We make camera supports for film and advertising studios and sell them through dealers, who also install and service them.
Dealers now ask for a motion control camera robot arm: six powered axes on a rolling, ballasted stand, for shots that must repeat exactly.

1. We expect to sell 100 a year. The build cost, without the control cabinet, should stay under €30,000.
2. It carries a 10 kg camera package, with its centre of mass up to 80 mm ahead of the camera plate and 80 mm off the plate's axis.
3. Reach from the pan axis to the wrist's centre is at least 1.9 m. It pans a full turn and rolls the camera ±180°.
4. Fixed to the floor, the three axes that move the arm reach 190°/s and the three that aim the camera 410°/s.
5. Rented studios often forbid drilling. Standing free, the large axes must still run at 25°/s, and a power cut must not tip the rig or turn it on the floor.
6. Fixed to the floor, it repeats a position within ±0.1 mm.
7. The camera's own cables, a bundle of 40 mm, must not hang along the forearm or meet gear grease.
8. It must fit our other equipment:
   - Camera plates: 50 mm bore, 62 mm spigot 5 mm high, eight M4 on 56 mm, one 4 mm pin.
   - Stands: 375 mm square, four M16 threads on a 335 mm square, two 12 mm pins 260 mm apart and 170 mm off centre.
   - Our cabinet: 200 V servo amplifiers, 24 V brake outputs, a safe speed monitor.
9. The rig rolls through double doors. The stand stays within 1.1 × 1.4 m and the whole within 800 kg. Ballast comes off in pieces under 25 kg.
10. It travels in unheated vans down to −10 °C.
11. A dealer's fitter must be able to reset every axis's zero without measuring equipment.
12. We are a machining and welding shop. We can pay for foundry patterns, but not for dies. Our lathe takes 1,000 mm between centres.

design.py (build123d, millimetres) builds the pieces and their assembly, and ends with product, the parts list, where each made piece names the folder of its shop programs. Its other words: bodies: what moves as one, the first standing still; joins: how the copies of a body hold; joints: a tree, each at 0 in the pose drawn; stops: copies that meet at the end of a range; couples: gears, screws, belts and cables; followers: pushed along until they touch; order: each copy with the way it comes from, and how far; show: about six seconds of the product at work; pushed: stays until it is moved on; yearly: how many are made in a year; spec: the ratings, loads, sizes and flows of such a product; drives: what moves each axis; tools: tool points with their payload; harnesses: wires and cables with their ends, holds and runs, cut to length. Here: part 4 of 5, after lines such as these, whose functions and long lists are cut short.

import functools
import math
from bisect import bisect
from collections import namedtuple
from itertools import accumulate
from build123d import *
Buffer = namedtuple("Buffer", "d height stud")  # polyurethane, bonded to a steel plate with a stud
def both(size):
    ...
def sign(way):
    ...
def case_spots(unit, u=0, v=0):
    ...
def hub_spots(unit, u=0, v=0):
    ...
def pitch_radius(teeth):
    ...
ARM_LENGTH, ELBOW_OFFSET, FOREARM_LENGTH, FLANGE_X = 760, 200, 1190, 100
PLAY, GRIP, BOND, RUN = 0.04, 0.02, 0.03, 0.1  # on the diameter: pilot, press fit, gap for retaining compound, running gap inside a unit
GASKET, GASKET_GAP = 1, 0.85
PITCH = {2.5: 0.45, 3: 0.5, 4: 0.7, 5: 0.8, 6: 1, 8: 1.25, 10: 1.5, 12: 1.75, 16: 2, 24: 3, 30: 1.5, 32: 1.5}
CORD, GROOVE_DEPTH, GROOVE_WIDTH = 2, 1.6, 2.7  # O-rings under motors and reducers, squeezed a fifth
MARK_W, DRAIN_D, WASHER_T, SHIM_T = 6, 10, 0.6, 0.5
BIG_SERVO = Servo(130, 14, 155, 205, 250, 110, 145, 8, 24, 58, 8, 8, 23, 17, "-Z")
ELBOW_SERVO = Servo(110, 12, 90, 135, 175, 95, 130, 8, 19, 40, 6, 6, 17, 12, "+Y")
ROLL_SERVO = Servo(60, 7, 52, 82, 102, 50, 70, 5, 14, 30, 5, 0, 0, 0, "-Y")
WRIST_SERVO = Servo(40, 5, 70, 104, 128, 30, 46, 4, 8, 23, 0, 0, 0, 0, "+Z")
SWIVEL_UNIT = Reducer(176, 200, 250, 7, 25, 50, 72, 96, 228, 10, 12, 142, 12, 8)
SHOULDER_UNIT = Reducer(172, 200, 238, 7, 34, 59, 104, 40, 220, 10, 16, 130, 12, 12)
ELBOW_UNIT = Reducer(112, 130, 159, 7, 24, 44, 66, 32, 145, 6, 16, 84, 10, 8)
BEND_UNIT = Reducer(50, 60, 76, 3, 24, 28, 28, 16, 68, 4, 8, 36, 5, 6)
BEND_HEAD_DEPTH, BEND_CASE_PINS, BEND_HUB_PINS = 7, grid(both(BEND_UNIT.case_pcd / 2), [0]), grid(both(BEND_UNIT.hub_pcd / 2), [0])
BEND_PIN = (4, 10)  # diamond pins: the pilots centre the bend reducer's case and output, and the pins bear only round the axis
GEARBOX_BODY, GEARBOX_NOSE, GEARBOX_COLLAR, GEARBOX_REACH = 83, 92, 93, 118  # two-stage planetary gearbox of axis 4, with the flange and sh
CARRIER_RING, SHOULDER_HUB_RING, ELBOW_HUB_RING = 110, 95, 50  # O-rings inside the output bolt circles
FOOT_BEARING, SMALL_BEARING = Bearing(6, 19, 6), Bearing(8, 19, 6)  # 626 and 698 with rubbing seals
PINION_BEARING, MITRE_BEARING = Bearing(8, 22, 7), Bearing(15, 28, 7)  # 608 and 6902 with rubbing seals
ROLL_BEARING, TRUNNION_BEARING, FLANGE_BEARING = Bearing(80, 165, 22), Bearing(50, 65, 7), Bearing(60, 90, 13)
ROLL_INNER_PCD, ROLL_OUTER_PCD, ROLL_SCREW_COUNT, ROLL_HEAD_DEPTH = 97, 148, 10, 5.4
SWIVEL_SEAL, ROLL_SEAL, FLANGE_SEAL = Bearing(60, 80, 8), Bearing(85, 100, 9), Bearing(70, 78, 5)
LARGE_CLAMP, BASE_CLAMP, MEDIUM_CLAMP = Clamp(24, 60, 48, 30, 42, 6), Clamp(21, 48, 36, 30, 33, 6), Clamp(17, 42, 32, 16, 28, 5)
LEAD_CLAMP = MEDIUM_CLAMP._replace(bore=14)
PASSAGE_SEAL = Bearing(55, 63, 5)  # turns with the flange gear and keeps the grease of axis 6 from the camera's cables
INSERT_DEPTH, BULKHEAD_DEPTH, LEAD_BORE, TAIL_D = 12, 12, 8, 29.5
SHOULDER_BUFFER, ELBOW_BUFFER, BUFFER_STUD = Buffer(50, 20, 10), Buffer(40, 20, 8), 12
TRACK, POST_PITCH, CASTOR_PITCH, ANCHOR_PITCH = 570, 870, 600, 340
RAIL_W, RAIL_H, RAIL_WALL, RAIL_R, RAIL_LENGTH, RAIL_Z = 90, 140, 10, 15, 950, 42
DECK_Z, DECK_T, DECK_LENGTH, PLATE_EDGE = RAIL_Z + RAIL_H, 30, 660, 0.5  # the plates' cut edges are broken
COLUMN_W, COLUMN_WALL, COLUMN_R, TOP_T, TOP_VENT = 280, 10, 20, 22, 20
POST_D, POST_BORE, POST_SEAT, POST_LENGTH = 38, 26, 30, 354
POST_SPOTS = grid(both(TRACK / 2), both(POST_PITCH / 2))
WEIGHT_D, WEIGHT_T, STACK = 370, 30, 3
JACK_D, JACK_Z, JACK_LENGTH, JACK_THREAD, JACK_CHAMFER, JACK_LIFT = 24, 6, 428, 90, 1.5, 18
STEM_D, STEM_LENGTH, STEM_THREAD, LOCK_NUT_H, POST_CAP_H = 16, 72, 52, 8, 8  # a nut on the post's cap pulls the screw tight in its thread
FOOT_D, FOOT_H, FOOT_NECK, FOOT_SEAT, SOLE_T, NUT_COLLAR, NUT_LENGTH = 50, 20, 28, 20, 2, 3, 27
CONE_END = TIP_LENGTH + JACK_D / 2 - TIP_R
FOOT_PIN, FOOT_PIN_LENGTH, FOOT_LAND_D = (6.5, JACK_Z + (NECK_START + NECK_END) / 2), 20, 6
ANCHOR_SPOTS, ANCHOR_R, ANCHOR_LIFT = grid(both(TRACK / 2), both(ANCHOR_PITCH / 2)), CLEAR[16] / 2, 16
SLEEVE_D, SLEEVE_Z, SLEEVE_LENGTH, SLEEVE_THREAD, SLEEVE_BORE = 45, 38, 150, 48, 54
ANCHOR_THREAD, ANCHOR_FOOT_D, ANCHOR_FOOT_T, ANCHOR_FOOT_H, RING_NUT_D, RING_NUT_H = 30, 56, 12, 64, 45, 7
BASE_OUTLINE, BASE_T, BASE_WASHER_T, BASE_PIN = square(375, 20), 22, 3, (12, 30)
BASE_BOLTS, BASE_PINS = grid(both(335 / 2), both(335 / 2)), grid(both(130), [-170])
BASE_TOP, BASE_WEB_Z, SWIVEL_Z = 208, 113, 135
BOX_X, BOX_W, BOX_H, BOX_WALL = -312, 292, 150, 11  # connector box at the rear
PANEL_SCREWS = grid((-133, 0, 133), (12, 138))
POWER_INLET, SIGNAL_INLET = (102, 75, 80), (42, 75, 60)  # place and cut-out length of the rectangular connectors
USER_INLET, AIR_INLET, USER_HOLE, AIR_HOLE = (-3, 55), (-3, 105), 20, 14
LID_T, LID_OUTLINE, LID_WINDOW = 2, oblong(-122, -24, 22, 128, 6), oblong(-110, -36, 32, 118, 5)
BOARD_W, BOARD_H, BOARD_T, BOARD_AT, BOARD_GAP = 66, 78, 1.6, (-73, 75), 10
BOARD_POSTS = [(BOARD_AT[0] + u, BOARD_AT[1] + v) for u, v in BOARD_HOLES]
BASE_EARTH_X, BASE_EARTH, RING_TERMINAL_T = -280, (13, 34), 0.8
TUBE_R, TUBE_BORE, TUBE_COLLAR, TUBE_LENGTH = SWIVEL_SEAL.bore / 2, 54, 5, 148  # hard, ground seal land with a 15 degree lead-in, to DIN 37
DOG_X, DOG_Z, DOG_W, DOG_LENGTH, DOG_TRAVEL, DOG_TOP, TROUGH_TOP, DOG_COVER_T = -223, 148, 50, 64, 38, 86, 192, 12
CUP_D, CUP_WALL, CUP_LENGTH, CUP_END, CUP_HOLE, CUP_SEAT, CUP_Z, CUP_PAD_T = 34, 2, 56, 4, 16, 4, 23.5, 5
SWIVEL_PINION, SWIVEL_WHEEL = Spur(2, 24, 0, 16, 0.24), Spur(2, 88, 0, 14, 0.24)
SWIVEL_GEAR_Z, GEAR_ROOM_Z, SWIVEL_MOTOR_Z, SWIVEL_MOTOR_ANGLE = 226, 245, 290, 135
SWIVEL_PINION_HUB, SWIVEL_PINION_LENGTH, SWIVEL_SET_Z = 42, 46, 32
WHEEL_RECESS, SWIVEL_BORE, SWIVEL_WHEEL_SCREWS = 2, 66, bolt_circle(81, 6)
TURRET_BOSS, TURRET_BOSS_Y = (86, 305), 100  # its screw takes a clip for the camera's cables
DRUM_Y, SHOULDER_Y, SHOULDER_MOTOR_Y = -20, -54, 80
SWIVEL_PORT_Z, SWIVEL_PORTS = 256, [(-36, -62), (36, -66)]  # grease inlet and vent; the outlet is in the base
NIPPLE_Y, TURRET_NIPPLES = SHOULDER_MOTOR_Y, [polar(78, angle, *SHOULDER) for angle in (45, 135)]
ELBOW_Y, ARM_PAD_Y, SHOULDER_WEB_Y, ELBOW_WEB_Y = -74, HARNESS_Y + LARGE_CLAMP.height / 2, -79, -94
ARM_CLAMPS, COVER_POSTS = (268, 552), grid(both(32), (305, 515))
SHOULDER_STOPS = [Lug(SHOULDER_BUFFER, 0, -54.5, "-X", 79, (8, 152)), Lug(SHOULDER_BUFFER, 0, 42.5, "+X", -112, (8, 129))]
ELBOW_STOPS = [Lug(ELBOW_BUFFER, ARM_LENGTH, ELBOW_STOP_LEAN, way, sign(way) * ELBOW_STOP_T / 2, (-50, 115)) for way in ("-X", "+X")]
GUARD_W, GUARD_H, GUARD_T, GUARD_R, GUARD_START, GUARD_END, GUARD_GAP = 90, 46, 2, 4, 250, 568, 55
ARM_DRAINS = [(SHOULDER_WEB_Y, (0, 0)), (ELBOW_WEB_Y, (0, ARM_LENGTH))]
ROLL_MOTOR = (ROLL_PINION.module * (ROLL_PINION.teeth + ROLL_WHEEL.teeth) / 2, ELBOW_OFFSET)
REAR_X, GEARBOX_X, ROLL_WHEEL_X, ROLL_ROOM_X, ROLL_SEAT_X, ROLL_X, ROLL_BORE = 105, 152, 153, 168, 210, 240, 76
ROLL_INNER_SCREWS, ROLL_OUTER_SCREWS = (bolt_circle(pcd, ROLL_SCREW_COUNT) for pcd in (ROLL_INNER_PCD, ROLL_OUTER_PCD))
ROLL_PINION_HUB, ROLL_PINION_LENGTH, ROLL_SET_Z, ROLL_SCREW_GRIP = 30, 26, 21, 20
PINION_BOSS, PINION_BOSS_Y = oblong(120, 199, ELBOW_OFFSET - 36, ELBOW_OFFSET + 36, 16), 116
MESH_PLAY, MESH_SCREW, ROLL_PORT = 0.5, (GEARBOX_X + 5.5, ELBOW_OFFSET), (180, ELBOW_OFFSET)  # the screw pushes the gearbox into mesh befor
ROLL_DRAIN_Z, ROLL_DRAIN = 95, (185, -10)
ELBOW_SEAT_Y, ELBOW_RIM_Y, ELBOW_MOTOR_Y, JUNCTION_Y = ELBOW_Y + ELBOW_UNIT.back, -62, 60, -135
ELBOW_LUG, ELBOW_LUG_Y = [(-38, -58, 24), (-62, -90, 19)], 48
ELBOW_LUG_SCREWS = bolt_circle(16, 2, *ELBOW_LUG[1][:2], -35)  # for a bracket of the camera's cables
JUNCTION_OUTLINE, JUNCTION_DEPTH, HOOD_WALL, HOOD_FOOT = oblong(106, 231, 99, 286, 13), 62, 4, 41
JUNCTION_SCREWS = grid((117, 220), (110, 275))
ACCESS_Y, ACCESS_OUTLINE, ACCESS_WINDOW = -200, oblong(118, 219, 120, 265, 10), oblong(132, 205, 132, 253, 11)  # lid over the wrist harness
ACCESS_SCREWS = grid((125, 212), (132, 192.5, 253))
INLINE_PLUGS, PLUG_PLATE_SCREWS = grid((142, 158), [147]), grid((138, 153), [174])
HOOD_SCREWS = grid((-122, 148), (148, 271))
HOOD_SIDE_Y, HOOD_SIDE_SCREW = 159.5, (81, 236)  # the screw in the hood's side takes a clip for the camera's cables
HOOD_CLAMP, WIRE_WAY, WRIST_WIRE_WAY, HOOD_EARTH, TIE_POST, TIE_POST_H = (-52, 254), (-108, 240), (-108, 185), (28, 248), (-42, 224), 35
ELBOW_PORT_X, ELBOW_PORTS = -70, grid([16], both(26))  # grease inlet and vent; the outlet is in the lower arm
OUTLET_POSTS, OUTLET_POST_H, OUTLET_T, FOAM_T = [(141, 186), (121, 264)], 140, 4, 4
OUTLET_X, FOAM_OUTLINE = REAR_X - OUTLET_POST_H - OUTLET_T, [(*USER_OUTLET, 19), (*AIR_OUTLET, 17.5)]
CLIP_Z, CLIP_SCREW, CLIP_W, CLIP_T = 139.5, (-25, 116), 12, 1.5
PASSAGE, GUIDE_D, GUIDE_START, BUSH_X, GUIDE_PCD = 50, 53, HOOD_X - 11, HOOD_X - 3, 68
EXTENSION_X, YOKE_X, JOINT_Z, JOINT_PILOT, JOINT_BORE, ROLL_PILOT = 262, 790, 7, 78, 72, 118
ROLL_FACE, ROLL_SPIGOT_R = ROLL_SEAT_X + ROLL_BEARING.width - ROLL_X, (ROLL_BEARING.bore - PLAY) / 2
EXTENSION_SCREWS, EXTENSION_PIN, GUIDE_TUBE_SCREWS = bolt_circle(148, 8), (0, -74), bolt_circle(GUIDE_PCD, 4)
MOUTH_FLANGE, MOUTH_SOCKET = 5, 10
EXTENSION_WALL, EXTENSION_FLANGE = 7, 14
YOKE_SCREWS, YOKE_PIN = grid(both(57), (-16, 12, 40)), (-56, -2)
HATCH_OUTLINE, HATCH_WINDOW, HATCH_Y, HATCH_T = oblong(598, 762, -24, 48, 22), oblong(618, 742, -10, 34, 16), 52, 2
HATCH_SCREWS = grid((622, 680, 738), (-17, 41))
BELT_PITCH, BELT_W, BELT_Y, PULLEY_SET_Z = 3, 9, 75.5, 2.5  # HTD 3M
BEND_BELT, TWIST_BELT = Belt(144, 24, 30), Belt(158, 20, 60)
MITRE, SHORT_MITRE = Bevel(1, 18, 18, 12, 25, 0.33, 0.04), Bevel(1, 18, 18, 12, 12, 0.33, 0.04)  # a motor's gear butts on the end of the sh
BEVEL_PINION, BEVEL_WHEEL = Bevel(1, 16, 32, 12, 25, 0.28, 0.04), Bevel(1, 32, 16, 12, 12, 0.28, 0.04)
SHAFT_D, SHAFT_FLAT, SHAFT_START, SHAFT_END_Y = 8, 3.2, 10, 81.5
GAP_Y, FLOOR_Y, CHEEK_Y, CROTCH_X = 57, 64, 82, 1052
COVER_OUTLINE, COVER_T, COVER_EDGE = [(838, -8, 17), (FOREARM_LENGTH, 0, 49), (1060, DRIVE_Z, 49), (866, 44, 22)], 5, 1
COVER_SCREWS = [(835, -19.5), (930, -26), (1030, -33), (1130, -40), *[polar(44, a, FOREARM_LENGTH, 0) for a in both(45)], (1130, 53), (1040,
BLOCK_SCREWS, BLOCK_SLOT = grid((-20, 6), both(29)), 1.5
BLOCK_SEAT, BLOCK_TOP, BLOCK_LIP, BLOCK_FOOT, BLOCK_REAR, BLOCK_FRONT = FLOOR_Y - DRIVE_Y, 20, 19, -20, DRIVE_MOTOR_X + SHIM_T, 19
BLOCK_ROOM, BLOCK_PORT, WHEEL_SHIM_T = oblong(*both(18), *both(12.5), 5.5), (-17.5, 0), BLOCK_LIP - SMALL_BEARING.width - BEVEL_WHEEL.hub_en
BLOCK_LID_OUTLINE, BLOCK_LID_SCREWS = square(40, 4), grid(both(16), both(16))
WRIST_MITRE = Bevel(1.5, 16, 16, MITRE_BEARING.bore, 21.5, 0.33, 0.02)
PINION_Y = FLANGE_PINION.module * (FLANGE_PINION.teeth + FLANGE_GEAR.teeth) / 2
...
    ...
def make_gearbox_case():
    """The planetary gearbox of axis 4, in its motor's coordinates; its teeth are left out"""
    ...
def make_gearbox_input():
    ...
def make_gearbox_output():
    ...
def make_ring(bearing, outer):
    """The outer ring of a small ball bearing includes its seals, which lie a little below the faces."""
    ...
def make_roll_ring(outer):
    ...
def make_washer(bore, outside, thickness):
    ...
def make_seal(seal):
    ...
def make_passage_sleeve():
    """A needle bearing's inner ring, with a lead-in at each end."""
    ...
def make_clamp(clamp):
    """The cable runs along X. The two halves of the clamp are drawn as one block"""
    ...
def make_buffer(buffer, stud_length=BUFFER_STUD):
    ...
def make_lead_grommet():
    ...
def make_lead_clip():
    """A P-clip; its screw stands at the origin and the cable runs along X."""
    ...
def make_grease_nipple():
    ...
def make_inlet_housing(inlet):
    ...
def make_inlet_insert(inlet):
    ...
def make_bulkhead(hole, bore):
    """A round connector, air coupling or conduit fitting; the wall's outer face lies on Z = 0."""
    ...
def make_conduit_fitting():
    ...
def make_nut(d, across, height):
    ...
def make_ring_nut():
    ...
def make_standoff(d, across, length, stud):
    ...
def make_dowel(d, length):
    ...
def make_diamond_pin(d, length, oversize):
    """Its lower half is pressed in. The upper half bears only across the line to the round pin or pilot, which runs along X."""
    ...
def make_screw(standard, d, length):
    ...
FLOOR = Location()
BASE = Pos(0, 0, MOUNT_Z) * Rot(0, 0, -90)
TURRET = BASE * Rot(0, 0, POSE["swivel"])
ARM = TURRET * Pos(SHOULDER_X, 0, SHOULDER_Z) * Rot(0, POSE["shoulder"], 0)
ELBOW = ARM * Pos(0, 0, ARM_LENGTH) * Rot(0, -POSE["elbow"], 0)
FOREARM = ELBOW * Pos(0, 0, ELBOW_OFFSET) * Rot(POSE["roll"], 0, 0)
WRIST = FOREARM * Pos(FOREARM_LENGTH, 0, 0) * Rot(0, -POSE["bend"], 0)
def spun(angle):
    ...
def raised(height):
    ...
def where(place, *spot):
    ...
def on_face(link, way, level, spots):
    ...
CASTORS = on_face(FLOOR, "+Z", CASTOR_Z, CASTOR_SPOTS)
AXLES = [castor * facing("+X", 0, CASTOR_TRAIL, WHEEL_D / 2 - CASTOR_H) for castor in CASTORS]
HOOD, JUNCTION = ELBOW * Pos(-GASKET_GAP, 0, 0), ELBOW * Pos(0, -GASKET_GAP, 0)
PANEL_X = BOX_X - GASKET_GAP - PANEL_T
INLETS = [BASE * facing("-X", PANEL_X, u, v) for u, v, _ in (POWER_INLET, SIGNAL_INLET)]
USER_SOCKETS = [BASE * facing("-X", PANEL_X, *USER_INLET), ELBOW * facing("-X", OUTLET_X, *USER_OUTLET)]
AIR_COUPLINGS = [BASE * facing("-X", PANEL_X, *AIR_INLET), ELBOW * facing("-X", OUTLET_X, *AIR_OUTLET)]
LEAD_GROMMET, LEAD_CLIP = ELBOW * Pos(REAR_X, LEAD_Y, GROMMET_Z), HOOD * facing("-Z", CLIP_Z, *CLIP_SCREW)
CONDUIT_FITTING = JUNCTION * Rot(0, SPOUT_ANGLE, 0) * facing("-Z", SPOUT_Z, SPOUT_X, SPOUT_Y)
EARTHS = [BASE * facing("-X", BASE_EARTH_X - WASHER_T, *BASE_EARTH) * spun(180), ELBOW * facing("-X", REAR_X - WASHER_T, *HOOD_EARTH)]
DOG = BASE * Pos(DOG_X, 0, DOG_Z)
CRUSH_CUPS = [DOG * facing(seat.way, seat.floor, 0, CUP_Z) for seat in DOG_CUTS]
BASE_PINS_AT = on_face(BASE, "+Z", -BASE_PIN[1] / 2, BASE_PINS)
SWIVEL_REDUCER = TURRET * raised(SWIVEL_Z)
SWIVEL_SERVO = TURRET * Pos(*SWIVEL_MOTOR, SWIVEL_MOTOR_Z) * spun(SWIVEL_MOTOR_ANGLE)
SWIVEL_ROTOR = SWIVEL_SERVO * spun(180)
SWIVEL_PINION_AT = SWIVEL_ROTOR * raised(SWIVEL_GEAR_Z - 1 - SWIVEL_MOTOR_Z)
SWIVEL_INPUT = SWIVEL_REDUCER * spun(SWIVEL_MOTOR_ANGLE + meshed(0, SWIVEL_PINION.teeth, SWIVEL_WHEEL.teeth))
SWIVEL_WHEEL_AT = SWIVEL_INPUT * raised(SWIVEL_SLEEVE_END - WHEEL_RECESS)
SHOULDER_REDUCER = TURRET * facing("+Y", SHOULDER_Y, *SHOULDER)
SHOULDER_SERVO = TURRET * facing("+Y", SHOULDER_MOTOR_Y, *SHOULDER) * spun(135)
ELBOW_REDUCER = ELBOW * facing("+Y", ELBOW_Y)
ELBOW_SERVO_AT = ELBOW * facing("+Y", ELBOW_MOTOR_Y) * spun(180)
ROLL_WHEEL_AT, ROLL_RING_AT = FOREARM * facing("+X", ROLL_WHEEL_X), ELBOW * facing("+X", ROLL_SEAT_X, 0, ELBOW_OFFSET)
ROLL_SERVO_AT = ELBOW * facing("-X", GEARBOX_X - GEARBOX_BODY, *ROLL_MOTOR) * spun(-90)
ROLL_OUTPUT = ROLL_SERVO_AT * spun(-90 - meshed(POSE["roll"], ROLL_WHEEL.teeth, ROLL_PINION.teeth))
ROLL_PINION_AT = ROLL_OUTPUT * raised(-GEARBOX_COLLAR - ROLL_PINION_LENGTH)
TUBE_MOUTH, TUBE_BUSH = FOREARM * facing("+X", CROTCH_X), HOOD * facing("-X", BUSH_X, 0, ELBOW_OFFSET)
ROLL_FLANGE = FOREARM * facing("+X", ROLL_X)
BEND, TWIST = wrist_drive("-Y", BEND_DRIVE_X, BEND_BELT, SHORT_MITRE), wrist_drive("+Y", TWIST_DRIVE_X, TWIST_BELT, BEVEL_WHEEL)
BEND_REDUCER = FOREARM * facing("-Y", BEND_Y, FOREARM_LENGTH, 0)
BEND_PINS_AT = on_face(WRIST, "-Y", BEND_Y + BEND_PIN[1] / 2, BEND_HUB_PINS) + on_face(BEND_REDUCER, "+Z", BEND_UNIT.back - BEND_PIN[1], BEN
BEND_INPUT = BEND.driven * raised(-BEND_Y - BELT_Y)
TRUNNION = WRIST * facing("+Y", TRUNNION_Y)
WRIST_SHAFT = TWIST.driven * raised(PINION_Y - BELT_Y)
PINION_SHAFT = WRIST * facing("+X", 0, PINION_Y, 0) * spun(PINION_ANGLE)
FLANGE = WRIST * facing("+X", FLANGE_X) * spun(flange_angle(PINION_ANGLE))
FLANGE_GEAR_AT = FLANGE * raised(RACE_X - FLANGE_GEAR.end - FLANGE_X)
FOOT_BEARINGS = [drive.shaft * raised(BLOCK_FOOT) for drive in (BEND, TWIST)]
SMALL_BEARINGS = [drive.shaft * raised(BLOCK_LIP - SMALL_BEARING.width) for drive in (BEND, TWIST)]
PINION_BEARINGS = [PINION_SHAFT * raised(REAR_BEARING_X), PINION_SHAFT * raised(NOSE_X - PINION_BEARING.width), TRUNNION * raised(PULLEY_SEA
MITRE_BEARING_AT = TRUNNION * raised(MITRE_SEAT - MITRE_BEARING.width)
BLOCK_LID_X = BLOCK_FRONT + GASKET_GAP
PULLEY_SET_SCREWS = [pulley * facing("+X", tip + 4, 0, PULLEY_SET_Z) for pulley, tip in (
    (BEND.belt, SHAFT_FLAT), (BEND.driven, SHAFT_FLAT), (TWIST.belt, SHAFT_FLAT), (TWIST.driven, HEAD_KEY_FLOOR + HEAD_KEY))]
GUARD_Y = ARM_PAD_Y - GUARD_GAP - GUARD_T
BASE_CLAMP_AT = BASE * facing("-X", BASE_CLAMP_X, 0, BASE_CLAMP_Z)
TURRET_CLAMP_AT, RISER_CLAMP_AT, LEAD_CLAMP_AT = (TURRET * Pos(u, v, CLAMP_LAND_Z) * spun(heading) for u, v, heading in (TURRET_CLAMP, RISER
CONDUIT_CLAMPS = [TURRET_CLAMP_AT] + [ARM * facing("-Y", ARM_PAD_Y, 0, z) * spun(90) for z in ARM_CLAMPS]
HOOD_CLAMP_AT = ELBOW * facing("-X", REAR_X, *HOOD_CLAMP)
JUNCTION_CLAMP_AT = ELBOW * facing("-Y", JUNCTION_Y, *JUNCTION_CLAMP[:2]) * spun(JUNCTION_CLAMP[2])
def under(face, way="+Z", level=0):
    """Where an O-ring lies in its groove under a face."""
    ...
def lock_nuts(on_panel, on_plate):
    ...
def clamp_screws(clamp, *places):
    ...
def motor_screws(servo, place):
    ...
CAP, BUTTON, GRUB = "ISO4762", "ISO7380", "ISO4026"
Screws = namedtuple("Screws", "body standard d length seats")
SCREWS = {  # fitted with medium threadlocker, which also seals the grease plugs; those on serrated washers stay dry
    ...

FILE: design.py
    "Standoff screw": Screws("stand", BUTTON, 3, 6, on_face(BASE, "-X", PANEL_X - LID_T, BOARD_POSTS)),
    "Board screw": Screws("stand", BUTTON, 3, 6, on_face(BASE, "+X", PANEL_X + BOARD_GAP + BOARD_T, BOARD_POSTS)),
    "Swivel case screw": Screws("turret", CAP, 10, 45, on_face(SWIVEL_REDUCER, "-Z", SWIVEL_UNIT.front, case_spots(SWIVEL_UNIT))),
    "Swivel wheel screw": Screws("swivel input", CAP, 6, 16, on_face(SWIVEL_WHEEL_AT, "+Z", SWIVEL_WHEEL.end - 6, SWIVEL_WHEEL_SCREWS)),

    "Swivel set screw": Screws("swivel rotor", GRUB, 5, 6, [SWIVEL_PINION_AT * facing("+X", SWIVEL_PINION_HUB / 2, 0, SWIVEL_SET_Z)]),
    "Swivel motor screw": Screws("turret", CAP, 8, 30, motor_screws(BIG_SERVO, SWIVEL_SERVO)),
    "Swivel grease plug": Screws("turret", GRUB, 6, 8, on_face(TURRET, "+Z", SWIVEL_PORT_Z, SWIVEL_PORTS)),
    "Turret side screw": Screws("turret", CAP, 8, 12, on_face(TURRET, "+Y", TURRET_BOSS_Y, [TURRET_BOSS])),
    "Turret clamp screw": Screws("turret", CAP, 6, 60, clamp_screws(LARGE_CLAMP, TURRET_CLAMP_AT)),
    "Lead clamp screw": Screws("turret", CAP, 5, 40, clamp_screws(MEDIUM_CLAMP, RISER_CLAMP_AT, LEAD_CLAMP_AT)),
    "Shoulder case screw": Screws("turret", CAP, 10, 45, on_face(SHOULDER_REDUCER, "-Z", SHOULDER_UNIT.front, case_spots(SHOULDER_UNIT))),
    "Shoulder gear screw": Screws("shoulder rotor", CAP, 8, SHOULDER_GEAR_SCREW, [SHOULDER_SERVO * facing("-Z", input_gear_tip(BIG_SERVO, SHOULDER_GEAR_SCREW))]),
    "Shoulder motor screw": Screws("turret", CAP, 8, 30, motor_screws(BIG_SERVO, SHOULDER_SERVO)),
    "Shoulder hub screw": Screws("lower arm", CAP, 12, 45, on_face(ARM, "-Y", SHOULDER_WEB_Y, hub_spots(SHOULDER_UNIT))),
    "Elbow hub screw": Screws("lower arm", CAP, 10, 35, on_face(ARM, "-Y", ELBOW_WEB_Y, hub_spots(ELBOW_UNIT, 0, ARM_LENGTH))),
    "Arm drain plug": Screws("lower arm", GRUB, DRAIN_D, 10, [ARM * facing("-Y", y, *spot) for y, spot in ARM_DRAINS]),
    "Arm clamp screw": Screws("lower arm", CAP, 6, 60, clamp_screws(LARGE_CLAMP, *CONDUIT_CLAMPS[1:])),
    "Guard screw": Screws("lower arm", BUTTON, 5, 12, on_face(ARM, "-Y", GUARD_Y, COVER_POSTS)),
    "Elbow case screw": Screws("elbow housing", CAP, 6, 35, on_face(ELBOW_REDUCER, "-Z", ELBOW_UNIT.front, case_spots(ELBOW_UNIT))),
    "Elbow gear screw": Screws("elbow rotor", CAP, 6, ELBOW_GEAR_SCREW, [ELBOW_SERVO_AT * facing("-Z", input_gear_tip(ELBOW_SERVO, ELBOW_GEAR_SCREW))]),
    "Elbow motor screw": Screws("elbow housing", CAP, 8, 25, motor_screws(ELBOW_SERVO, ELBOW_SERVO_AT)),
    "Roll bearing screw": Screws("elbow housing", CAP, 5, 30, on_face(ROLL_RING_AT, "+Z", ROLL_BEARING.width - ROLL_HEAD_DEPTH, ROLL_OUTER_SCREWS)),
    "Roll wheel screw": Screws("forearm", CAP, 5, 30, on_face(ROLL_WHEEL_AT, "-Z", ROLL_WHEEL_FACE - ROLL_SCREW_GRIP, ROLL_INNER_SCREWS)),
    "Roll set screw": Screws("roll pinion", GRUB, 4, 6, [ROLL_PINION_AT * facing("+X", ROLL_PINION_HUB / 2, 0, ROLL_SET_Z)]),
    "Roll motor screw": Screws("elbow housing", CAP, 5, 100, motor_screws(ROLL_SERVO, ROLL_SERVO_AT)),
    "Roll mesh screw": Screws("elbow housing", GRUB, 5, 8, on_face(ELBOW, "+Y", ROLL_MOTOR[0] + (ROLL_SERVO.pilot - PLAY) / 2 + 8, [MESH_SCREW])),
    "Hood clamp screw": Screws("elbow housing", CAP, 5, 40, clamp_screws(LEAD_CLAMP, HOOD_CLAMP_AT)),
    "Junction clamp screw": Screws("elbow housing", CAP, 5, 40, clamp_screws(MEDIUM_CLAMP, JUNCTION_CLAMP_AT)),
    "Plug plate screw": Screws("elbow housing", BUTTON, 5, 12, on_face(ELBOW, "-Y", JUNCTION_Y - LID_T, PLUG_PLATE_SCREWS)),
    "Lead clip screw": Screws("elbow housing", BUTTON, 5, 8, [LEAD_CLIP * raised(CLIP_T)]),
    "Elbow lug screw": Screws("elbow housing", CAP, 6, 12, on_face(ELBOW, "+Y", ELBOW_LUG_Y, ELBOW_LUG_SCREWS)),
    "Elbow grease plug": Screws("elbow housing", GRUB, 6, 8, on_face(ELBOW, "-X", ELBOW_PORT_X, ELBOW_PORTS)),
    "Roll drain plug": Screws("elbow housing", GRUB, DRAIN_D, 10, on_face(ELBOW, "-Z", ROLL_DRAIN_Z + 1, [ROLL_DRAIN])),
    "Elbow earth screw": Screws("elbow housing", BUTTON, 5, 10, [EARTHS[1] * raised(RING_TERMINAL_T)]),
    "Outlet screw": Screws("elbow housing", BUTTON, 5, 12, on_face(ELBOW, "-X", OUTLET_X, OUTLET_POSTS)),
    "Hood screw": Screws("elbow housing", CAP, 5, 50, on_face(HOOD, "-X", REAR_X - HOOD_FOOT, HOOD_SCREWS)),
    "Hood side screw": Screws("elbow housing", BUTTON, 5, 8, on_face(HOOD, "+Y", HOOD_SIDE_Y, [HOOD_SIDE_SCREW])),
    "Tube bush screw": Screws("elbow housing", BUTTON, 4, 12, on_face(TUBE_BUSH, "+Z", MOUTH_FLANGE, GUIDE_TUBE_SCREWS)),
    "Junction screw": Screws("elbow housing", CAP, 5, 50, on_face(JUNCTION, "-Y", JUNCTION_Y - HOOD_FOOT, JUNCTION_SCREWS)),
    "Access screw": Screws("elbow housing", BUTTON, 4, 10, on_face(JUNCTION, "-Y", ACCESS_Y - GASKET_GAP - LID_T, ACCESS_SCREWS)),
    "Roll hub screw": Screws("forearm", CAP, 5, 30, on_face(ROLL_FLANGE, "+Z", ROLL_FACE + ROLL_SCREW_GRIP, ROLL_INNER_SCREWS)),
    "Guide tube screw": Screws("forearm", BUTTON, 4, 12, on_face(TUBE_MOUTH, "+Z", MOUTH_FLANGE, GUIDE_TUBE_SCREWS)),
    "Extension screw": Screws("forearm", CAP, 8, 30, on_face(FOREARM, "+X", EXTENSION_X + EXTENSION_FLANGE, EXTENSION_SCREWS)),
    "Yoke screw": Screws("forearm", CAP, 6, 25, on_face(FOREARM, "-X", YOKE_X - EXTENSION_FLANGE, YOKE_SCREWS)),
    "Hatch screw": Screws("forearm", BUTTON, 4, 10, on_face(FOREARM, "+Y", HATCH_Y + GASKET_GAP + HATCH_T, HATCH_SCREWS)),
    "Bend case screw": Screws("forearm", BUTTON, 4, 10, on_face(BEND_REDUCER, "+Z", BEND_UNIT.back, case_spots(BEND_UNIT))),
    "Bend hub screw": Screws("wrist", CAP, 5, 30, on_face(WRIST, "-Y", BEND_Y - BEND_UNIT.length + BEND_HEAD_DEPTH, hub_spots(BEND_UNIT))),
    "Bend motor screw": Screws("forearm", CAP, 4, 12, motor_screws(WRIST_SERVO, BEND.motor)),
    "Twist motor screw": Screws("forearm", CAP, 4, 12, motor_screws(WRIST_SERVO, TWIST.motor)),
    "Bend block screw": Screws("forearm", CAP, 4, 12, on_face(BEND.block, "+Z", BLOCK_TOP, BLOCK_SCREWS)),
    "Twist block screw": Screws("forearm", CAP, 4, 12, on_face(TWIST.block, "+Z", BLOCK_TOP, BLOCK_SCREWS)),
    "Bend lid screw": Screws("forearm", BUTTON, 3, 8, on_face(BEND.block, "+X", BLOCK_LID_X + LID_T, BLOCK_LID_SCREWS)),
    "Twist lid screw": Screws("forearm", BUTTON, 3, 8, on_face(TWIST.block, "+X", BLOCK_LID_X + LID_T, BLOCK_LID_SCREWS)),
    "Bend grease plug": Screws("forearm", GRUB, 5, 6, on_face(BEND.block, "+Z", BLOCK_TOP, [BLOCK_PORT])),
    "Twist grease plug": Screws("forearm", GRUB, 5, 6, on_face(TWIST.block, "+Z", BLOCK_TOP, [BLOCK_PORT])),
    "Wrist grease plug": Screws("wrist", GRUB, 6, 8, on_face(WRIST, "-X", -EAR_R, [(PINION_Y, 0)])),
    "Flange grease plug": Screws("wrist", GRUB, 6, 8, [WRIST * facing(way, sign(way) * (NOSE_PORT_Z - 1), *spot) for way, spot in NOSE_PORTS]),
    "Eccentric screw": Screws("wrist", GRUB, 4, 6, on_face(WRIST, "-Z", -NOSE_PIN_Z - (ECCENTRIC_D - BOND) / 2 - 6, [ECCENTRIC_LOCK])),
    "Left cover screw": Screws("forearm", BUTTON, 3, 10, on_face(FOREARM, "+Y", CHEEK_Y + GASKET_GAP + COVER_T - 2, COVER_SCREWS)),
    "Right cover screw": Screws("forearm", BUTTON, 3, 10, on_face(FOREARM, "-Y", 2 - CHEEK_Y - GASKET_GAP - COVER_T, COVER_SCREWS)),
    "Trunnion screw": Screws("wrist", CAP, 4, 20, on_face(TRUNNION, "+Z", 10, TRUNNION_SCREWS)),
    "Nose screw": Screws("wrist", CAP, 5, 40, on_face(WRIST, "+X", RETAINER_X + 4, NOSE_SCREWS)),
    "Flange gear screw": Screws("flange", CAP, 2.5, 8, on_face(FLANGE_GEAR_AT, "-Z", GEAR_WEB_Z, FLANGE_GEAR_SCREWS)),
}


def each(places, piece):
    return [place * piece for place in places]


def screws(name):
    _, standard, d, length, seats = SCREWS[name]
    return each(seats, make_screw(standard, d, length))


if __name__ == "__main__":
    assembly = Compound(children=[
        raised(DECK_Z - DECK_T) * make_deck(),  # Deck-1
        *each([Pos(x, 0, RAIL_Z) for x in both(TRACK / 2)], make_rail()),  # Rail
        *each([facing(way, sign(way) * RAIL_LENGTH / 2, x, RAIL_Z + RAIL_H / 2) for x in both(TRACK / 2) for way in ("-Y", "+Y")], make_rail_cap()),  # Rail cap
        raised(DECK_Z) * make_column(),  # Column-1
        BASE * raised(-TOP_T) * make_top_plate(),  # Top plate-1
        *each(on_face(FLOOR, "+Z", RAIL_Z, POST_SPOTS), make_post()),  # Post
        *each(on_face(FLOOR, "+Z", RAIL_Z + POST_LENGTH, POST_SPOTS), make_post_cap()),  # Post cap
        *each(on_face(FLOOR, "+Z", RAIL_Z, POST_SPOTS), make_jack_nut()),  # Jack nut
        *each(on_face(FLOOR, "+Z", JACK_Z, POST_SPOTS), make_jack_screw()),  # Jack screw
        *each(on_face(FLOOR, "+Z", 0, POST_SPOTS), make_jack_foot()),  # Jack foot
        *each(on_face(FLOOR, "+Z", 0, POST_SPOTS), make_foot_sole()),  # Foot sole
        *each([Pos(x, y) * facing("+X", -FOOT_PIN_LENGTH / 2, *FOOT_PIN) for x, y in POST_SPOTS], make_dowel(4, FOOT_PIN_LENGTH)),  # Foot pin
        *each(on_face(FLOOR, "+Z", RAIL_Z + POST_LENGTH + POST_CAP_H, POST_SPOTS), make_nut(STEM_D, 24, LOCK_NUT_H)),  # Jack lock nut
        *each(on_face(FLOOR, "+Z", SLEEVE_Z, ANCHOR_SPOTS), make_anchor_sleeve()),  # Anchor sleeve
        *each(on_face(FLOOR, "+Z", 0, ANCHOR_SPOTS), make_anchor_foot()),  # Anchor foot
        *each(on_face(FLOOR, "+Z", SLEEVE_Z - RING_NUT_H, ANCHOR_SPOTS), make_ring_nut()),  # Anchor lock nut
        *each([Pos(x, y, DECK_Z + k * WEIGHT_T) for k in range(STACK) for x, y in POST_SPOTS], make_weight_plate()),  # Weight plate
        *each(CASTORS, make_castor_pad()),  # Castor pad
        *each(CASTORS, make_castor_plate()),  # Castor plate
        *each(CASTORS, make_castor_fork()),  # Castor fork
        *each(AXLES, make_wheel()),  # Wheel
        BASE * make_base(),  # Base-1
        BASE_PINS_AT[0] * make_dowel(*BASE_PIN),  # Base pin-1
        BASE_PINS_AT[1] * make_diamond_pin(*BASE_PIN, 2 * GRIP),  # Diamond pin-1
        *each(on_face(BASE, "+Z", BASE_T, BASE_BOLTS), make_washer(17 - RUN, 30, BASE_WASHER_T)),  # Base washer
        DOG * make_stop_dog(),  # Stop dog-1
        *each(CRUSH_CUPS, make_crush_cup()),  # Crush cup
        *each([cup * raised(CUP_LENGTH) for cup in CRUSH_CUPS], make_buffer(Buffer(CUP_D, CUP_PAD_T, CUP_HOLE + 0.4), CUP_END)),  # Cup pad
        BASE * raised(TROUGH_TOP) * make_dog_cover(),  # Dog cover-1
        BASE * raised(BASE_WEB_Z) * make_cable_tube(),  # Cable tube-1
        *each([BASE * facing(way, BASE_WEB_Z + z) for way, z in (("-Z", -TUBE_COLLAR), ("+Z", TUBE_LENGTH))], make_tube_liner()),  # Tube liner
        *each([earth * raised(-WASHER_T) for earth in EARTHS] + on_face(BASE, "-X", PANEL_X, PANEL_SCREWS), make_washer(5.2, 10, WASHER_T)),  # Earth washer
        BASE_CLAMP_AT * make_clamp(BASE_CLAMP),  # Base clamp-1
        BASE * facing("+X", BOX_X - GASKET_GAP) * make_panel_gasket(),  # Panel gasket-1
        BASE * facing("+X", PANEL_X) * make_connector_panel(),  # Connector panel-1
        BASE * facing("+X", PANEL_X - LID_T) * make_battery_lid(),  # Battery lid-1
        *each(on_face(BASE, "+X", PANEL_X, BOARD_POSTS), make_nut(3, 5.5, BOARD_GAP)),  # Board standoff
        BASE * facing("+X", PANEL_X + BOARD_GAP, *BOARD_AT) * make_battery_board(),  # Battery board-1
        INLETS[0] * make_inlet_housing(POWER_INLET),  # Power inlet-1
        INLETS[0] * make_inlet_insert(POWER_INLET),  # Power insert-1
        INLETS[1] * make_inlet_housing(SIGNAL_INLET),  # Signal inlet-1
        INLETS[1] * make_inlet_insert(SIGNAL_INLET),  # Signal insert-1
        *each(USER_SOCKETS, make_bulkhead(USER_HOLE, 0)),  # User socket
        *each(AIR_COUPLINGS, make_bulkhead(AIR_HOLE, 4)),  # Air coupling
        LEAD_GROMMET * make_lead_grommet(),  # Lead grommet-1
        LEAD_CLIP * make_lead_clip(),  # Lead clip-1
        CONDUIT_FITTING * make_conduit_fitting(),  # Conduit fitting-1
        *each(lock_nuts(*USER_SOCKETS), make_nut(USER_HOLE, 24, 4)),  # Socket nut
        *each(lock_nuts(*AIR_COUPLINGS), make_nut(AIR_HOLE, 17, 4)),  # Coupling nut
        BASE * raised(SWIVEL_Z) * make_reducer_output(SWIVEL_UNIT),  # Swivel reducer carrier-1
        SWIVEL_REDUCER * make_reducer_case(SWIVEL_UNIT),  # Swivel reducer case-1
        SWIVEL_INPUT * make_input_sleeve(SWIVEL_UNIT, SWIVEL_BORE, SWIVEL_SLEEVE_END, SWIVEL_WHEEL_SCREWS, 6),  # Swivel reducer input-1
        SWIVEL_WHEEL_AT * make_swivel_wheel(),  # Swivel wheel-1
        TURRET * make_turret(),  # Turret-1
        TURRET * raised(GEAR_ROOM_Z) * make_seal(SWIVEL_SEAL),  # Swivel seal-1
        SWIVEL_PINION_AT * make_swivel_pinion(),  # Swivel pinion-1
        *each([SWIVEL_SERVO, SHOULDER_SERVO], make_stator(BIG_SERVO)),  # Main motor stator
        *each([SWIVEL_SERVO, SHOULDER_SERVO], make_brake(BIG_SERVO)),  # Main motor brake
        *each([SWIVEL_SERVO, SHOULDER_SERVO], make_encoder(BIG_SERVO)),  # Main motor encoder
        *each([SWIVEL_ROTOR, SHOULDER_SERVO], make_rotor(BIG_SERVO)),  # Main motor rotor
        *each([SWIVEL_ROTOR, SHOULDER_SERVO], make_key(BIG_SERVO)),  # Main key
        *each([under(SWIVEL_SERVO), under(SHOULDER_SERVO)], make_o_ring(BIG_SERVO.pilot)),  # Main O-ring
        under(SWIVEL_REDUCER) * make_o_ring(CARRIER_RING),  # Carrier O-ring-1
        under(SWIVEL_REDUCER, "-Z", SWIVEL_UNIT.back) * make_o_ring(SWIVEL_UNIT.body),  # Main case O-ring-1
        under(SHOULDER_REDUCER, "-Z", SHOULDER_UNIT.back) * make_o_ring(SHOULDER_UNIT.body),  # Main case O-ring-2
        under(SHOULDER_REDUCER) * make_o_ring(SHOULDER_HUB_RING),  # Shoulder hub O-ring-1
        *each([servo * socket_mouths(BIG_SERVO)[0] for servo in (SWIVEL_SERVO, SHOULDER_SERVO)], make_plug(BIG_SERVO.socket)),  # Main plug
        *each([servo * socket_mouths(BIG_SERVO)[1] for servo in (SWIVEL_SERVO, SHOULDER_SERVO)], make_plug(BIG_SERVO.signal)),  # Main encoder plug
        *each(on_face(TURRET, "+Y", NIPPLE_Y, TURRET_NIPPLES) + on_face(ELBOW, "+Y", PINION_BOSS_Y, [ROLL_PORT]), make_grease_nipple()),  # Grease nipple
        *each(CONDUIT_CLAMPS, make_clamp(LARGE_CLAMP)),  # Conduit clamp
        *each([RISER_CLAMP_AT, JUNCTION_CLAMP_AT], make_clamp(MEDIUM_CLAMP)),  # Sleeve clamp
        *each([LEAD_CLAMP_AT, HOOD_CLAMP_AT], make_clamp(LEAD_CLAMP)),  # Lead clamp
        SHOULDER_REDUCER * make_reducer_case(SHOULDER_UNIT),  # Shoulder reducer case-1
        ARM * facing("+Y", SHOULDER_Y) * make_reducer_output(SHOULDER_UNIT),  # Shoulder reducer output-1
        SHOULDER_SERVO * make_input_gear(SHOULDER_UNIT, BIG_SERVO, SHOULDER_GEAR_SCREW),  # Shoulder reducer input-1
        ARM * make_lower_arm(),  # Lower arm-1
        *each([ARM * buffer_seat(lug) for lug in SHOULDER_STOPS], make_buffer(SHOULDER_BUFFER)),  # Shoulder buffer
        *each([ARM * buffer_seat(lug) for lug in ELBOW_STOPS], make_buffer(ELBOW_BUFFER)),  # Elbow buffer
        *each(on_face(ARM, "-Y", ARM_PAD_Y, COVER_POSTS), make_standoff(5, 8, GUARD_GAP, 8)),  # Guard post
        ARM * facing("+Y", GUARD_Y) * spun(180) * make_harness_guard(),  # Harness guard-1
        ELBOW_REDUCER * make_reducer_case(ELBOW_UNIT),  # Elbow reducer case-1
        ARM * facing("+Y", ELBOW_Y, 0, ARM_LENGTH) * make_reducer_output(ELBOW_UNIT),  # Elbow reducer output-1
        ELBOW_SERVO_AT * make_input_gear(ELBOW_UNIT, ELBOW_SERVO, ELBOW_GEAR_SCREW),  # Elbow reducer input-1
        ELBOW * make_elbow_housing(),  # Elbow housing-1
        ELBOW_SERVO_AT * make_stator(ELBOW_SERVO),  # Elbow motor stator-1
        ELBOW_SERVO_AT * make_brake(ELBOW_SERVO),  # Elbow motor brake-1
        ELBOW_SERVO_AT * make_encoder(ELBOW_SERVO),  # Elbow motor encoder-1
        ELBOW_SERVO_AT * make_rotor(ELBOW_SERVO),  # Elbow motor rotor-1
        ELBOW_SERVO_AT * make_key(ELBOW_SERVO),  # Elbow key-1
        under(ELBOW_SERVO_AT) * make_o_ring(ELBOW_SERVO.pilot),  # Elbow O-ring-1
        under(ELBOW_REDUCER, "-Z", ELBOW_UNIT.back) * make_o_ring(ELBOW_UNIT.body),  # Elbow case O-ring-1
        under(ELBOW_REDUCER) * make_o_ring(ELBOW_HUB_RING),  # Elbow hub O-ring-1
        under(ROLL_SERVO_AT, "+Z", -GEARBOX_BODY) * make_o_ring(ROLL_SERVO.pilot),  # Roll O-ring-1
        ELBOW_SERVO_AT * socket_mouths(ELBOW_SERVO)[0] * make_plug(ELBOW_SERVO.socket),  # Elbow plug-1
        ELBOW_SERVO_AT * socket_mouths(ELBOW_SERVO)[1] * make_plug(ELBOW_SERVO.signal),  # Elbow encoder plug-1
        ELBOW * facing("-X", REAR_X, *TIE_POST) * make_standoff(5, 8, TIE_POST_H, 8),  # Tie post-1
        *each(on_face(ELBOW, "-X", REAR_X, OUTLET_POSTS), make_standoff(5, 8, OUTLET_POST_H, 8)),  # Outlet post
        ELBOW * facing("+X", OUTLET_X) * make_outlet_plate(),  # Outlet plate-1

        ELBOW * facing("+X", OUTLET_X - FOAM_T) * make_outlet_gasket(),  # Outlet gasket-1
        HOOD * facing("+X", REAR_X) * make_hood_gasket(),  # Hood gasket-1
        HOOD * make_motor_hood(),  # Motor hood-1
        TUBE_BUSH * make_tube_bush(),  # Tube bush-1
        TUBE_BUSH * raised(CORD / 2) * make_o_ring(GUIDE_D),  # Tube O-ring-1
        ELBOW * facing("-Y", JUNCTION_Y) * make_junction_gasket(),  # Junction gasket-1
        ELBOW * facing("-Y", JUNCTION_Y) * make_plug_plate(),  # Plug plate-1
        JUNCTION * make_junction_cover(),  # Junction cover-1
        JUNCTION * facing("-Y", ACCESS_Y) * make_access_gasket(),  # Access gasket-1
        JUNCTION * facing("-Y", ACCESS_Y - GASKET_GAP) * make_access_lid(),  # Access lid-1
        ROLL_SERVO_AT * make_stator(ROLL_SERVO),  # Roll motor stator-1
        ROLL_SERVO_AT * make_brake(ROLL_SERVO),  # Roll motor brake-1
        ROLL_SERVO_AT * make_encoder(ROLL_SERVO),  # Roll motor encoder-1
        ROLL_SERVO_AT * make_rotor(ROLL_SERVO),  # Roll motor rotor-1
        *each([ROLL_SERVO_AT, ROLL_OUTPUT * raised(ROLL_SERVO.reach - GEARBOX_REACH)], make_key(ROLL_SERVO)),  # Roll key
        ROLL_SERVO_AT * make_gearbox_input(),  # Roll reducer input-1
        ROLL_SERVO_AT * make_gearbox_case(),  # Roll reducer case-1
        ROLL_OUTPUT * make_gearbox_output(),  # Roll reducer output-1
        ROLL_PINION_AT * make_roll_pinion(),  # Roll pinion-1
        ROLL_WHEEL_AT * make_roll_wheel(),  # Roll wheel-1
        FOREARM * facing("+X", ROLL_SEAT_X) * make_roll_ring(False),  # Roll bearing inner-1
        ROLL_RING_AT * make_roll_ring(True),  # Roll bearing outer-1
        ELBOW * facing("-X", ROLL_ROOM_X, 0, ELBOW_OFFSET) * make_seal(ROLL_SEAL),  # Roll seal-1
        ROLL_FLANGE * make_roll_flange(),  # Roll flange-1
        FOREARM * facing("+X", GUIDE_START) * make_guide_tube(),  # Guide tube-1
        TUBE_MOUTH * make_tube_mouth(),  # Tube mouth-1
        FOREARM * make_forearm_extension(),  # Forearm extension-1
        FOREARM * facing("+X", EXTENSION_X - 9, *EXTENSION_PIN) * make_dowel(6, 20),  # Forearm pin-1
        FOREARM * facing("-X", YOKE_X + 9, *YOKE_PIN) * make_dowel(6, 20),  # Forearm pin-2
        FOREARM * facing("+X", YOKE_X, 0, JOINT_Z) * make_joint_ring(),  # Joint ring-1
        FOREARM * facing("-Y", HATCH_Y + GASKET_GAP) * make_hatch_gasket(),  # Hatch gasket-1
        FOREARM * facing("-Y", HATCH_Y + GASKET_GAP + HATCH_T) * make_forearm_hatch(),  # Forearm hatch-1
        FOREARM * make_yoke(),  # Yoke-1
        *each([FOREARM * facing("-Y", y) for y in (CHEEK_Y + GASKET_GAP, GASKET - CHEEK_Y - GASKET_GAP)], make_yoke_gasket()),  # Yoke gasket
        FOREARM * Pos(0, CHEEK_Y + GASKET_GAP, 0) * make_left_yoke_cover(),  # Left yoke cover-1
        FOREARM * Pos(0, -CHEEK_Y - GASKET_GAP, 0) * make_right_yoke_cover(),  # Right yoke cover-1
        *each([BEND.block, TWIST.block], make_drive_block()),  # Drive block
        *each([drive.block * facing("+X", BLOCK_FRONT) for drive in (BEND, TWIST)], make_block_gasket()),  # Block gasket
        *each([drive.block * facing("+X", BLOCK_LID_X) for drive in (BEND, TWIST)], make_block_lid()),  # Block lid
        *each([drive.motor * raised(-SHIM_T) for drive in (BEND, TWIST)], make_motor_shim()),  # Motor shim
        *each([bearing * raised(-WHEEL_SHIM_T) for bearing in SMALL_BEARINGS], make_washer(SHAFT_D, 14, WHEEL_SHIM_T)),  # Wheel shim
        *each([BEND.motor, TWIST.motor], make_stator(WRIST_SERVO)),  # Wrist motor stator
        *each([BEND.motor, TWIST.motor], make_brake(WRIST_SERVO)),  # Wrist motor brake
        *each([BEND.motor, TWIST.motor], make_encoder(WRIST_SERVO)),  # Wrist motor encoder
        *each([BEND.rotor, TWIST.rotor], make_rotor(WRIST_SERVO)),  # Wrist motor rotor
        BEND.pinion * make_bevel_gear(MITRE),  # Mitre gear-1
        BEND.shaft * make_bevel_gear(SHORT_MITRE),  # Short mitre gear-1
        *each([PINION_SHAFT, WRIST_SHAFT], make_bevel_gear(WRIST_MITRE)),  # Wrist mitre gear
        PINION_SHAFT * raised(WRIST_MITRE.hub_end) * make_washer(SHAFT_D, 14, SHIM_T),  # Pinion shim-1
        MITRE_BEARING_AT * raised(-SHIM_T) * make_washer(MITRE_BEARING.bore, 21, SHIM_T),  # Mitre shim-1
        MITRE_BEARING_AT * make_ring(MITRE_BEARING, False),  # Mitre bearing inner-1
        MITRE_BEARING_AT * make_ring(MITRE_BEARING, True),  # Mitre bearing outer-1
        TWIST.pinion * make_bevel_gear(BEVEL_PINION),  # Bevel pinion-1
        TWIST.shaft * make_bevel_gear(BEVEL_WHEEL),  # Bevel wheel-1
        *each([BEND.shaft, TWIST.shaft], make_cross_shaft()),  # Cross shaft
        *each(SMALL_BEARINGS, make_ring(SMALL_BEARING, False)),  # Shaft bearing inner
        *each(SMALL_BEARINGS, make_ring(SMALL_BEARING, True)),  # Shaft bearing outer
        *each(FOOT_BEARINGS, make_ring(FOOT_BEARING, False)),  # Foot bearing inner
        *each(FOOT_BEARINGS, make_ring(FOOT_BEARING, True)),  # Foot bearing outer
        BEND.belt * make_pulley(BEND_BELT.driver),  # Bend drive pulley-1
        BEND.driven * make_pulley(BEND_BELT.driven, False, BEND_UNIT.length - BEND_Y),  # Bend pulley-1
        BEND.belt * make_belt(BEND_BELT),  # Bend belt-1
        TWIST.belt * make_pulley(TWIST_BELT.driver),  # Twist drive pulley-1
        TWIST.driven * make_pulley(TWIST_BELT.driven, False, HEAD_Y),  # Twist pulley-1
        WRIST_SHAFT * raised(HEAD_START) * make_pulley_key(),  # Pulley key-1
        TWIST.belt * make_belt(TWIST_BELT),  # Twist belt-1
        *each(PULLEY_SET_SCREWS, make_screw(GRUB, 4, 4)),  # Pulley set screw
        BEND_INPUT * make_bend_input(),  # Bend reducer input-1
        BEND_REDUCER * make_reducer_case(BEND_UNIT),  # Bend reducer case-1
        WRIST * facing("-Y", BEND_Y) * make_reducer_output(BEND_UNIT),  # Bend reducer output-1
        *each(BEND_PINS_AT, make_diamond_pin(*BEND_PIN, GRIP)),  # Bend pin
        WRIST * make_wrist_body(),  # Wrist body-1
        TRUNNION * make_trunnion(),  # Trunnion-1
        WRIST * facing("+Y", GAP_Y) * make_ring(TRUNNION_BEARING, False),  # Trunnion bearing inner-1
        WRIST * facing("+Y", GAP_Y) * make_ring(TRUNNION_BEARING, True),  # Trunnion bearing outer-1
        WRIST_SHAFT * make_wrist_shaft(),  # Wrist shaft-1
        PINION_SHAFT * make_pinion_shaft(),  # Pinion shaft-1
        *each(PINION_BEARINGS, make_ring(PINION_BEARING, False)),  # Pinion bearing inner
        *each(PINION_BEARINGS, make_ring(PINION_BEARING, True)),  # Pinion bearing outer
        PINION_SHAFT * raised(SPACER_X) * make_bearing_spacer(),  # Bearing spacer-1
        WRIST * facing("+X", NOSE_X - 5, 0, NOSE_PIN_Z) * make_dowel(4, 10),  # Nose pin-1
        WRIST * facing("+X", 0, 0, -NOSE_PIN_Z) * make_mesh_eccentric(),  # Mesh eccentric-1
        WRIST * make_wrist_nose(),  # Wrist nose-1
        WRIST * facing("+X", PASSAGE_SLEEVE_X) * make_passage_sleeve(),  # Passage sleeve-1
        FLANGE_GEAR_AT * raised(-GEAR_COLLAR) * make_seal(PASSAGE_SEAL),  # Passage seal-1
        WRIST * facing("+X", RACE_X) * make_ring(FLANGE_BEARING, False),  # Flange bearing inner-1
        WRIST * facing("+X", RACE_X) * make_ring(FLANGE_BEARING, True),  # Flange bearing outer-1
        WRIST * make_bearing_retainer(),  # Bearing retainer-1
        WRIST * facing("+X", RETAINER_X + 1) * make_seal(FLANGE_SEAL),  # Flange seal-1
        FLANGE_GEAR_AT * make_flange_gear(),  # Flange gear-1
        FLANGE * make_tool_flange(),  # Tool flange-1
        *screws("Castor screw"),  # Castor screw
        *screws("Post cap screw"),  # Post cap screw
        *screws("Swivel drain plug"),  # Swivel drain plug
        *screws("Base bolt"),  # Base bolt
        *screws("Carrier screw"),  # Carrier screw
        *screws("Base clamp screw"),  # Base clamp screw
        *screws("Base earth screw"),  # Base earth screw
        *screws("Dog screw"),  # Dog screw
        *screws("Panel screw"),  # Panel screw
        *screws("Inlet screw"),  # Inlet screw
        *screws("Lid screw"),  # Lid screw
        *screws("Standoff screw"),  # Standoff screw
        *screws("Board screw"),  # Board screw
        *screws("Swivel case screw"),  # Swivel case screw
        *screws("Swivel wheel screw"),  # Swivel wheel screw
        *screws("Swivel set screw"),  # Swivel set screw
        *screws("Swivel motor screw"),  # Swivel motor screw
        *screws("Swivel grease plug"),  # Swivel grease plug
        *screws("Turret side screw"),  # Turret side screw
        *screws("Turret clamp screw"),  # Turret clamp screw
        *screws("Lead clamp screw"),  # Lead clamp screw
        *screws("Shoulder case screw"),  # Shoulder case screw
        *screws("Shoulder gear screw"),  # Shoulder gear screw
        *screws("Shoulder motor screw"),  # Shoulder motor screw
        *screws("Shoulder hub screw"),  # Shoulder hub screw
        *screws("Elbow hub screw"),  # Elbow hub screw
        *screws("Arm drain plug"),  # Arm drain plug
        *screws("Arm clamp screw"),  # Arm clamp screw
        *screws("Guard screw"),  # Guard screw
        *screws("Elbow case screw"),  # Elbow case screw
        *screws("Elbow gear screw"),  # Elbow gear screw
        *screws("Elbow motor screw"),  # Elbow motor screw
        *screws("Roll bearing screw"),  # Roll bearing screw
        *screws("Roll wheel screw"),  # Roll wheel screw
        *screws("Roll set screw"),  # Roll set screw
        *screws("Roll motor screw"),  # Roll motor screw
        *screws("Roll mesh screw"),  # Roll mesh screw
        *screws("Hood clamp screw"),  # Hood clamp screw
        *screws("Junction clamp screw"),  # Junction clamp screw
        *screws("Plug plate screw"),  # Plug plate screw
        *screws("Lead clip screw"),  # Lead clip screw
        *screws("Elbow lug screw"),  # Elbow lug screw
        *screws("Elbow grease plug"),  # Elbow grease plug
        *screws("Roll drain plug"),  # Roll drain plug
        *screws("Elbow earth screw"),  # Elbow earth screw
        *screws("Outlet screw"),  # Outlet screw
        *screws("Hood screw"),  # Hood screw
        *screws("Hood side screw"),  # Hood side screw
        *screws("Tube bush screw"),  # Tube bush screw
        *screws("Junction screw"),  # Junction screw
        *screws("Access screw"),  # Access screw
        *screws("Roll hub screw"),  # Roll hub screw
        *screws("Guide tube screw"),  # Guide tube screw
        *screws("Extension screw"),  # Extension screw
        *screws("Yoke screw"),  # Yoke screw
        *screws("Hatch screw"),  # Hatch screw
        *screws("Bend case screw"),  # Bend case screw
        *screws("Bend hub screw"),  # Bend hub screw
        *screws("Bend motor screw"),  # Bend motor screw
        *screws("Twist motor screw"),  # Twist motor screw
        *screws("Bend block screw"),  # Bend block screw
        *screws("Twist block screw"),  # Twist block screw
        *screws("Bend lid screw"),  # Bend lid screw
        *screws("Twist lid screw"),  # Twist lid screw
        *screws("Bend grease plug"),  # Bend grease plug
        *screws("Twist grease plug"),  # Twist grease plug
        *screws("Wrist grease plug"),  # Wrist grease plug
        *screws("Flange grease plug"),  # Flange grease plug
        *screws("Eccentric screw"),  # Eccentric screw
        *screws("Left cover screw"),  # Left cover screw
        *screws("Right cover screw"),  # Right cover screw
        *screws("Trunnion screw"),  # Trunnion screw
        *screws("Nose screw"),  # Nose screw
        *screws("Flange gear screw"),  # Flange gear screw
    ])


# ---------------------------------------------------------------- Pieces

BLACK, SATIN = "#0b0b0d gloss paint", "#111113 paint"
IRON, CAST_ALU, ALU, SHEET_ALU = "ductile iron", "aluminium A356", "aluminium 6061-T6", "aluminium 5052-H32"
MILD, C45, ALLOY, GEAR_STEEL, NBR = "mild steel S235", "steel C45", "alloy steel 42CrMo4", "case-hardening steel 16MnCr5", "rubber NBR"
BRASS, ACETAL, FOAM = "brass C260", "acetal (POM)", "foam"
MADE = [
    (MILD, SATIN, ["Deck", "Rail", "Rail cap", "Castor pad", "Column", "Top plate", "Post", "Anchor sleeve"]),
    (MILD, BLACK, ["Connector panel", "Dog cover"]),
    (C45, "zinc steel", ["Post cap", "Joint ring"]),
    (C45, "blackened steel", ["Jack screw", "Jack foot", "Anchor foot", "Cable tube"]),
    (ALLOY, "blackened steel", ["Stop dog"]),
    ("phosphor bronze", "bronze", ["Jack nut"]),
    (IRON, BLACK, ["Base", "Turret", "Lower arm"]),
    (CAST_ALU, BLACK, ["Elbow housing", "Forearm extension", "Yoke", "Motor hood", "Junction cover"]),
    (ALU, BLACK, ["Roll flange", "Left yoke cover", "Right yoke cover", "Wrist body", "Wrist nose", "Bearing retainer"]),
    (ALU, "aluminium", ["Drive block", "Bearing spacer", "Crush cup"]),
    (ALU, "black anodised aluminium", ["Guide tube", "Tube mouth"]),
    (SHEET_ALU, BLACK, ["Battery lid", "Harness guard", "Forearm hatch", "Access lid"]),
    (SHEET_ALU, "aluminium", ["Block lid", "Outlet plate", "Plug plate"]),
    (BRASS, "brass", ["Motor shim"]),
    (GEAR_STEEL, "steel", ["Swivel pinion", "Swivel wheel", "Pinion shaft", "Flange gear"]),
    (ALLOY, "steel", ["Cross shaft", "Wrist shaft", "Trunnion", "Mesh eccentric", "Roll pinion", "Roll wheel"]),
    (ALLOY, "brass", ["Tool flange"]),  # the finish is zinc with a yellow passivation
    (ACETAL, "black plastic", ["Tube bush", "Tube liner"]),
    (NBR, "black rubber", ["Panel gasket", "Hatch gasket", "Yoke gasket", "Block gasket", "Hood gasket", "Junction gasket", "Access gasket", "Foot sole"]),
    (FOAM, "black rubber", ["Outlet gasket"]),
    ("FR4", "green plastic", ["Battery board"]),
]


def thread(male, d, start, end, pitch=None):
    return {"male": male, "d": d, "pitch": pitch or PITCH[d], "from": start, "to": end}


def axial_threads(male, d, start, end, spots=((0, 0),), pitch=None):
    return [thread(male, d, (*spot, start), (*spot, end), pitch) for spot in spots]


def bought(name, grams, material="steel", finish="steel", threads=()):
    return {"bought": name, "grams": grams, "material": material, "finish": finish} | ({"threads": threads} if threads else {})


def servo_pieces(prefix, servo, rating, brake, grams):
    name = f"AC servo motor 200 V {rating}, frame {servo.frame}, with shaft seal, 24 V spring brake of {brake} N m and absolute encoder"
    power, signal = ([thread(True, d, where(mouth), where(mouth, 0, 0, 10), 1)] if d else [] for mouth, d in zip(socket_mouths(servo), (servo.socket, servo.signal)))
    end = axial_threads(False, servo.tap, -servo.reach, 2.5 * servo.tap - servo.reach) if servo.tap else []
    return {f"{prefix} motor stator": bought(name, 0.55 * grams, finish=BLACK), f"{prefix} motor brake": bought(name, 0.17 * grams, finish=BLACK, threads=power),
            f"{prefix} motor encoder": bought(name, 0.05 * grams, "aluminium", BLACK, signal), f"{prefix} motor rotor": bought(name, 0.23 * grams, threads=end)}


def reducer_pieces(prefix, unit, name, grams, output="output", input_threads=()):
    share = 0.1 if input_threads else 0.025 if unit is SHOULDER_UNIT else 0.05
    tapped = [] if unit is BEND_UNIT else axial_threads(False, unit.hub_screw, 0, 2.2 * unit.hub_screw, hub_spots(unit))
    return {f"{prefix} reducer case": bought(name, 0.39 * grams), f"{prefix} reducer {output}": bought(name, (0.61 - share) * grams, threads=tapped),
            f"{prefix} reducer input": bought(name, share * grams, threads=input_threads)}


def pulley_piece(teeth, form="D-bore 8, two flanges", bore=SHAFT_FLAT):
    r = pitch_radius(teeth)
    return bought(f"timing pulley HTD 3M, {teeth} teeth, 9 mm belt, {form}", round(r * r / 11), "aluminium", "aluminium",
                  [thread(False, 4, (bore, 0, PULLEY_SET_Z), (r - 1.5, 0, PULLEY_SET_Z))])


def bevel_piece(gear, grams):
    return bought(f"case-hardened and lapped bevel gear, module {gear.module}, {gear.teeth} teeth for {gear.mate}, D-bore 8, mounting distance {gear.hub_end}", grams)


def standoff_piece(length):
    return bought(f"hexagon standoff M5 x {length}, male and female", round(0.4 * length), threads=axial_threads(True, 5, 0, -8) + axial_threads(False, 5, length, length - 15))


def plug_piece(d, use, grams):
    return bought(f"M{d} servo {use} plug", grams, "zinc", "nickel", axial_threads(False, d, 1, 10, pitch=1))


def bulkhead_piece(name, grams, hole, material, finish):
    return bought(name, grams, material, finish, axial_threads(True, hole, 0, -BULKHEAD_DEPTH, pitch=1.5))


def clamp_piece(clamp):
    return bought(f"two-part cable block clamp, bore {clamp.bore}", round(clamp.width * clamp.height * clamp.length / 1600), "PP", "black plastic")


def buffer_piece(buffer, grams):
    name = f"polyurethane buffer {buffer.d} x {buffer.height}, 95 Shore A, on a steel plate with stud M{buffer.stud}"
    return bought(name, grams, "TPU", "black rubber", axial_threads(True, buffer.stud, 0, -BUFFER_STUD))


def seal_piece(seal, grams=20):
    return bought(f"rotary shaft seal {seal.bore} x {seal.outside} x {seal.width}, NBR", grams, NBR, "black rubber")


CASTOR = "heavy-duty swivel castor, polyurethane wheel 80 x 35, plate 100 x 85, 110 high, 300 kg"
GEARBOX = "two-stage precision planetary gearbox, frame 60, 30 to 1, 30 N m, under 3 arcmin, sealed"
ROLL_RING = "bolted crossed roller bearing 80 x 165 x 22, sealed, static 50.9 kN"
POWER_CONNECTOR = "heavy-duty connector 16B, modular, 6 crimp pins 40 A, 24 crimp pins 10 A and a leading earth contact, 400 V"
PIECES = {name: {"folder": name.lower().replace(" ", "_"), "material": material, "finish": finish} for material, finish, names in MADE for name in names}
PIECES["Jack screw"]["threads"] = axial_threads(True, JACK_D, CONE_END, JACK_THREAD) + axial_threads(True, STEM_D, JACK_LENGTH - STEM_THREAD, JACK_LENGTH)
PIECES["Anchor foot"]["threads"] = axial_threads(True, ANCHOR_THREAD, ANCHOR_FOOT_T, ANCHOR_FOOT_H)
PIECES["Anchor sleeve"]["threads"] = axial_threads(False, ANCHOR_THREAD, 0, SLEEVE_THREAD)
PIECES["Jack nut"]["threads"] = axial_threads(False, JACK_D, -NUT_COLLAR, NUT_LENGTH)
PIECES |= {name: {"bought": f"{s.standard} M{s.d}x{s.length}", "finish": "blackened steel"} for name, s in SCREWS.items()}
PIECES |= {
    **servo_pieces("Main", BIG_SERVO, "3 kW at 3000 rpm, 11.5 N m at stall, 0.64 N m/A, 5000 rpm top", 10, 11000),
    **servo_pieces("Elbow", ELBOW_SERVO, "1.3 kW at 3000 rpm, 4.2 N m, 0.6 N m/A, 5000 rpm top", 4.5, 6000),
    **servo_pieces("Roll", ROLL_SERVO, "200 W 0.64 N m, 6000 rpm top", 0.7, 1400),
    **servo_pieces("Wrist", WRIST_SERVO, "150 W 0.48 N m, 6000 rpm top", 0.5, 800),
    **reducer_pieces("Swivel", SWIVEL_UNIT, "hollow cycloidal reducer size 100, 36.75 to 1, 980 N m, with seal and angular main bearings for 2450 N m of tilt (4900 in an emergency stop)", 19500, "carrier",
                     axial_threads(False, 6, SWIVEL_SLEEVE_END, SWIVEL_SLEEVE_END - 13, SWIVEL_WHEEL_SCREWS)),
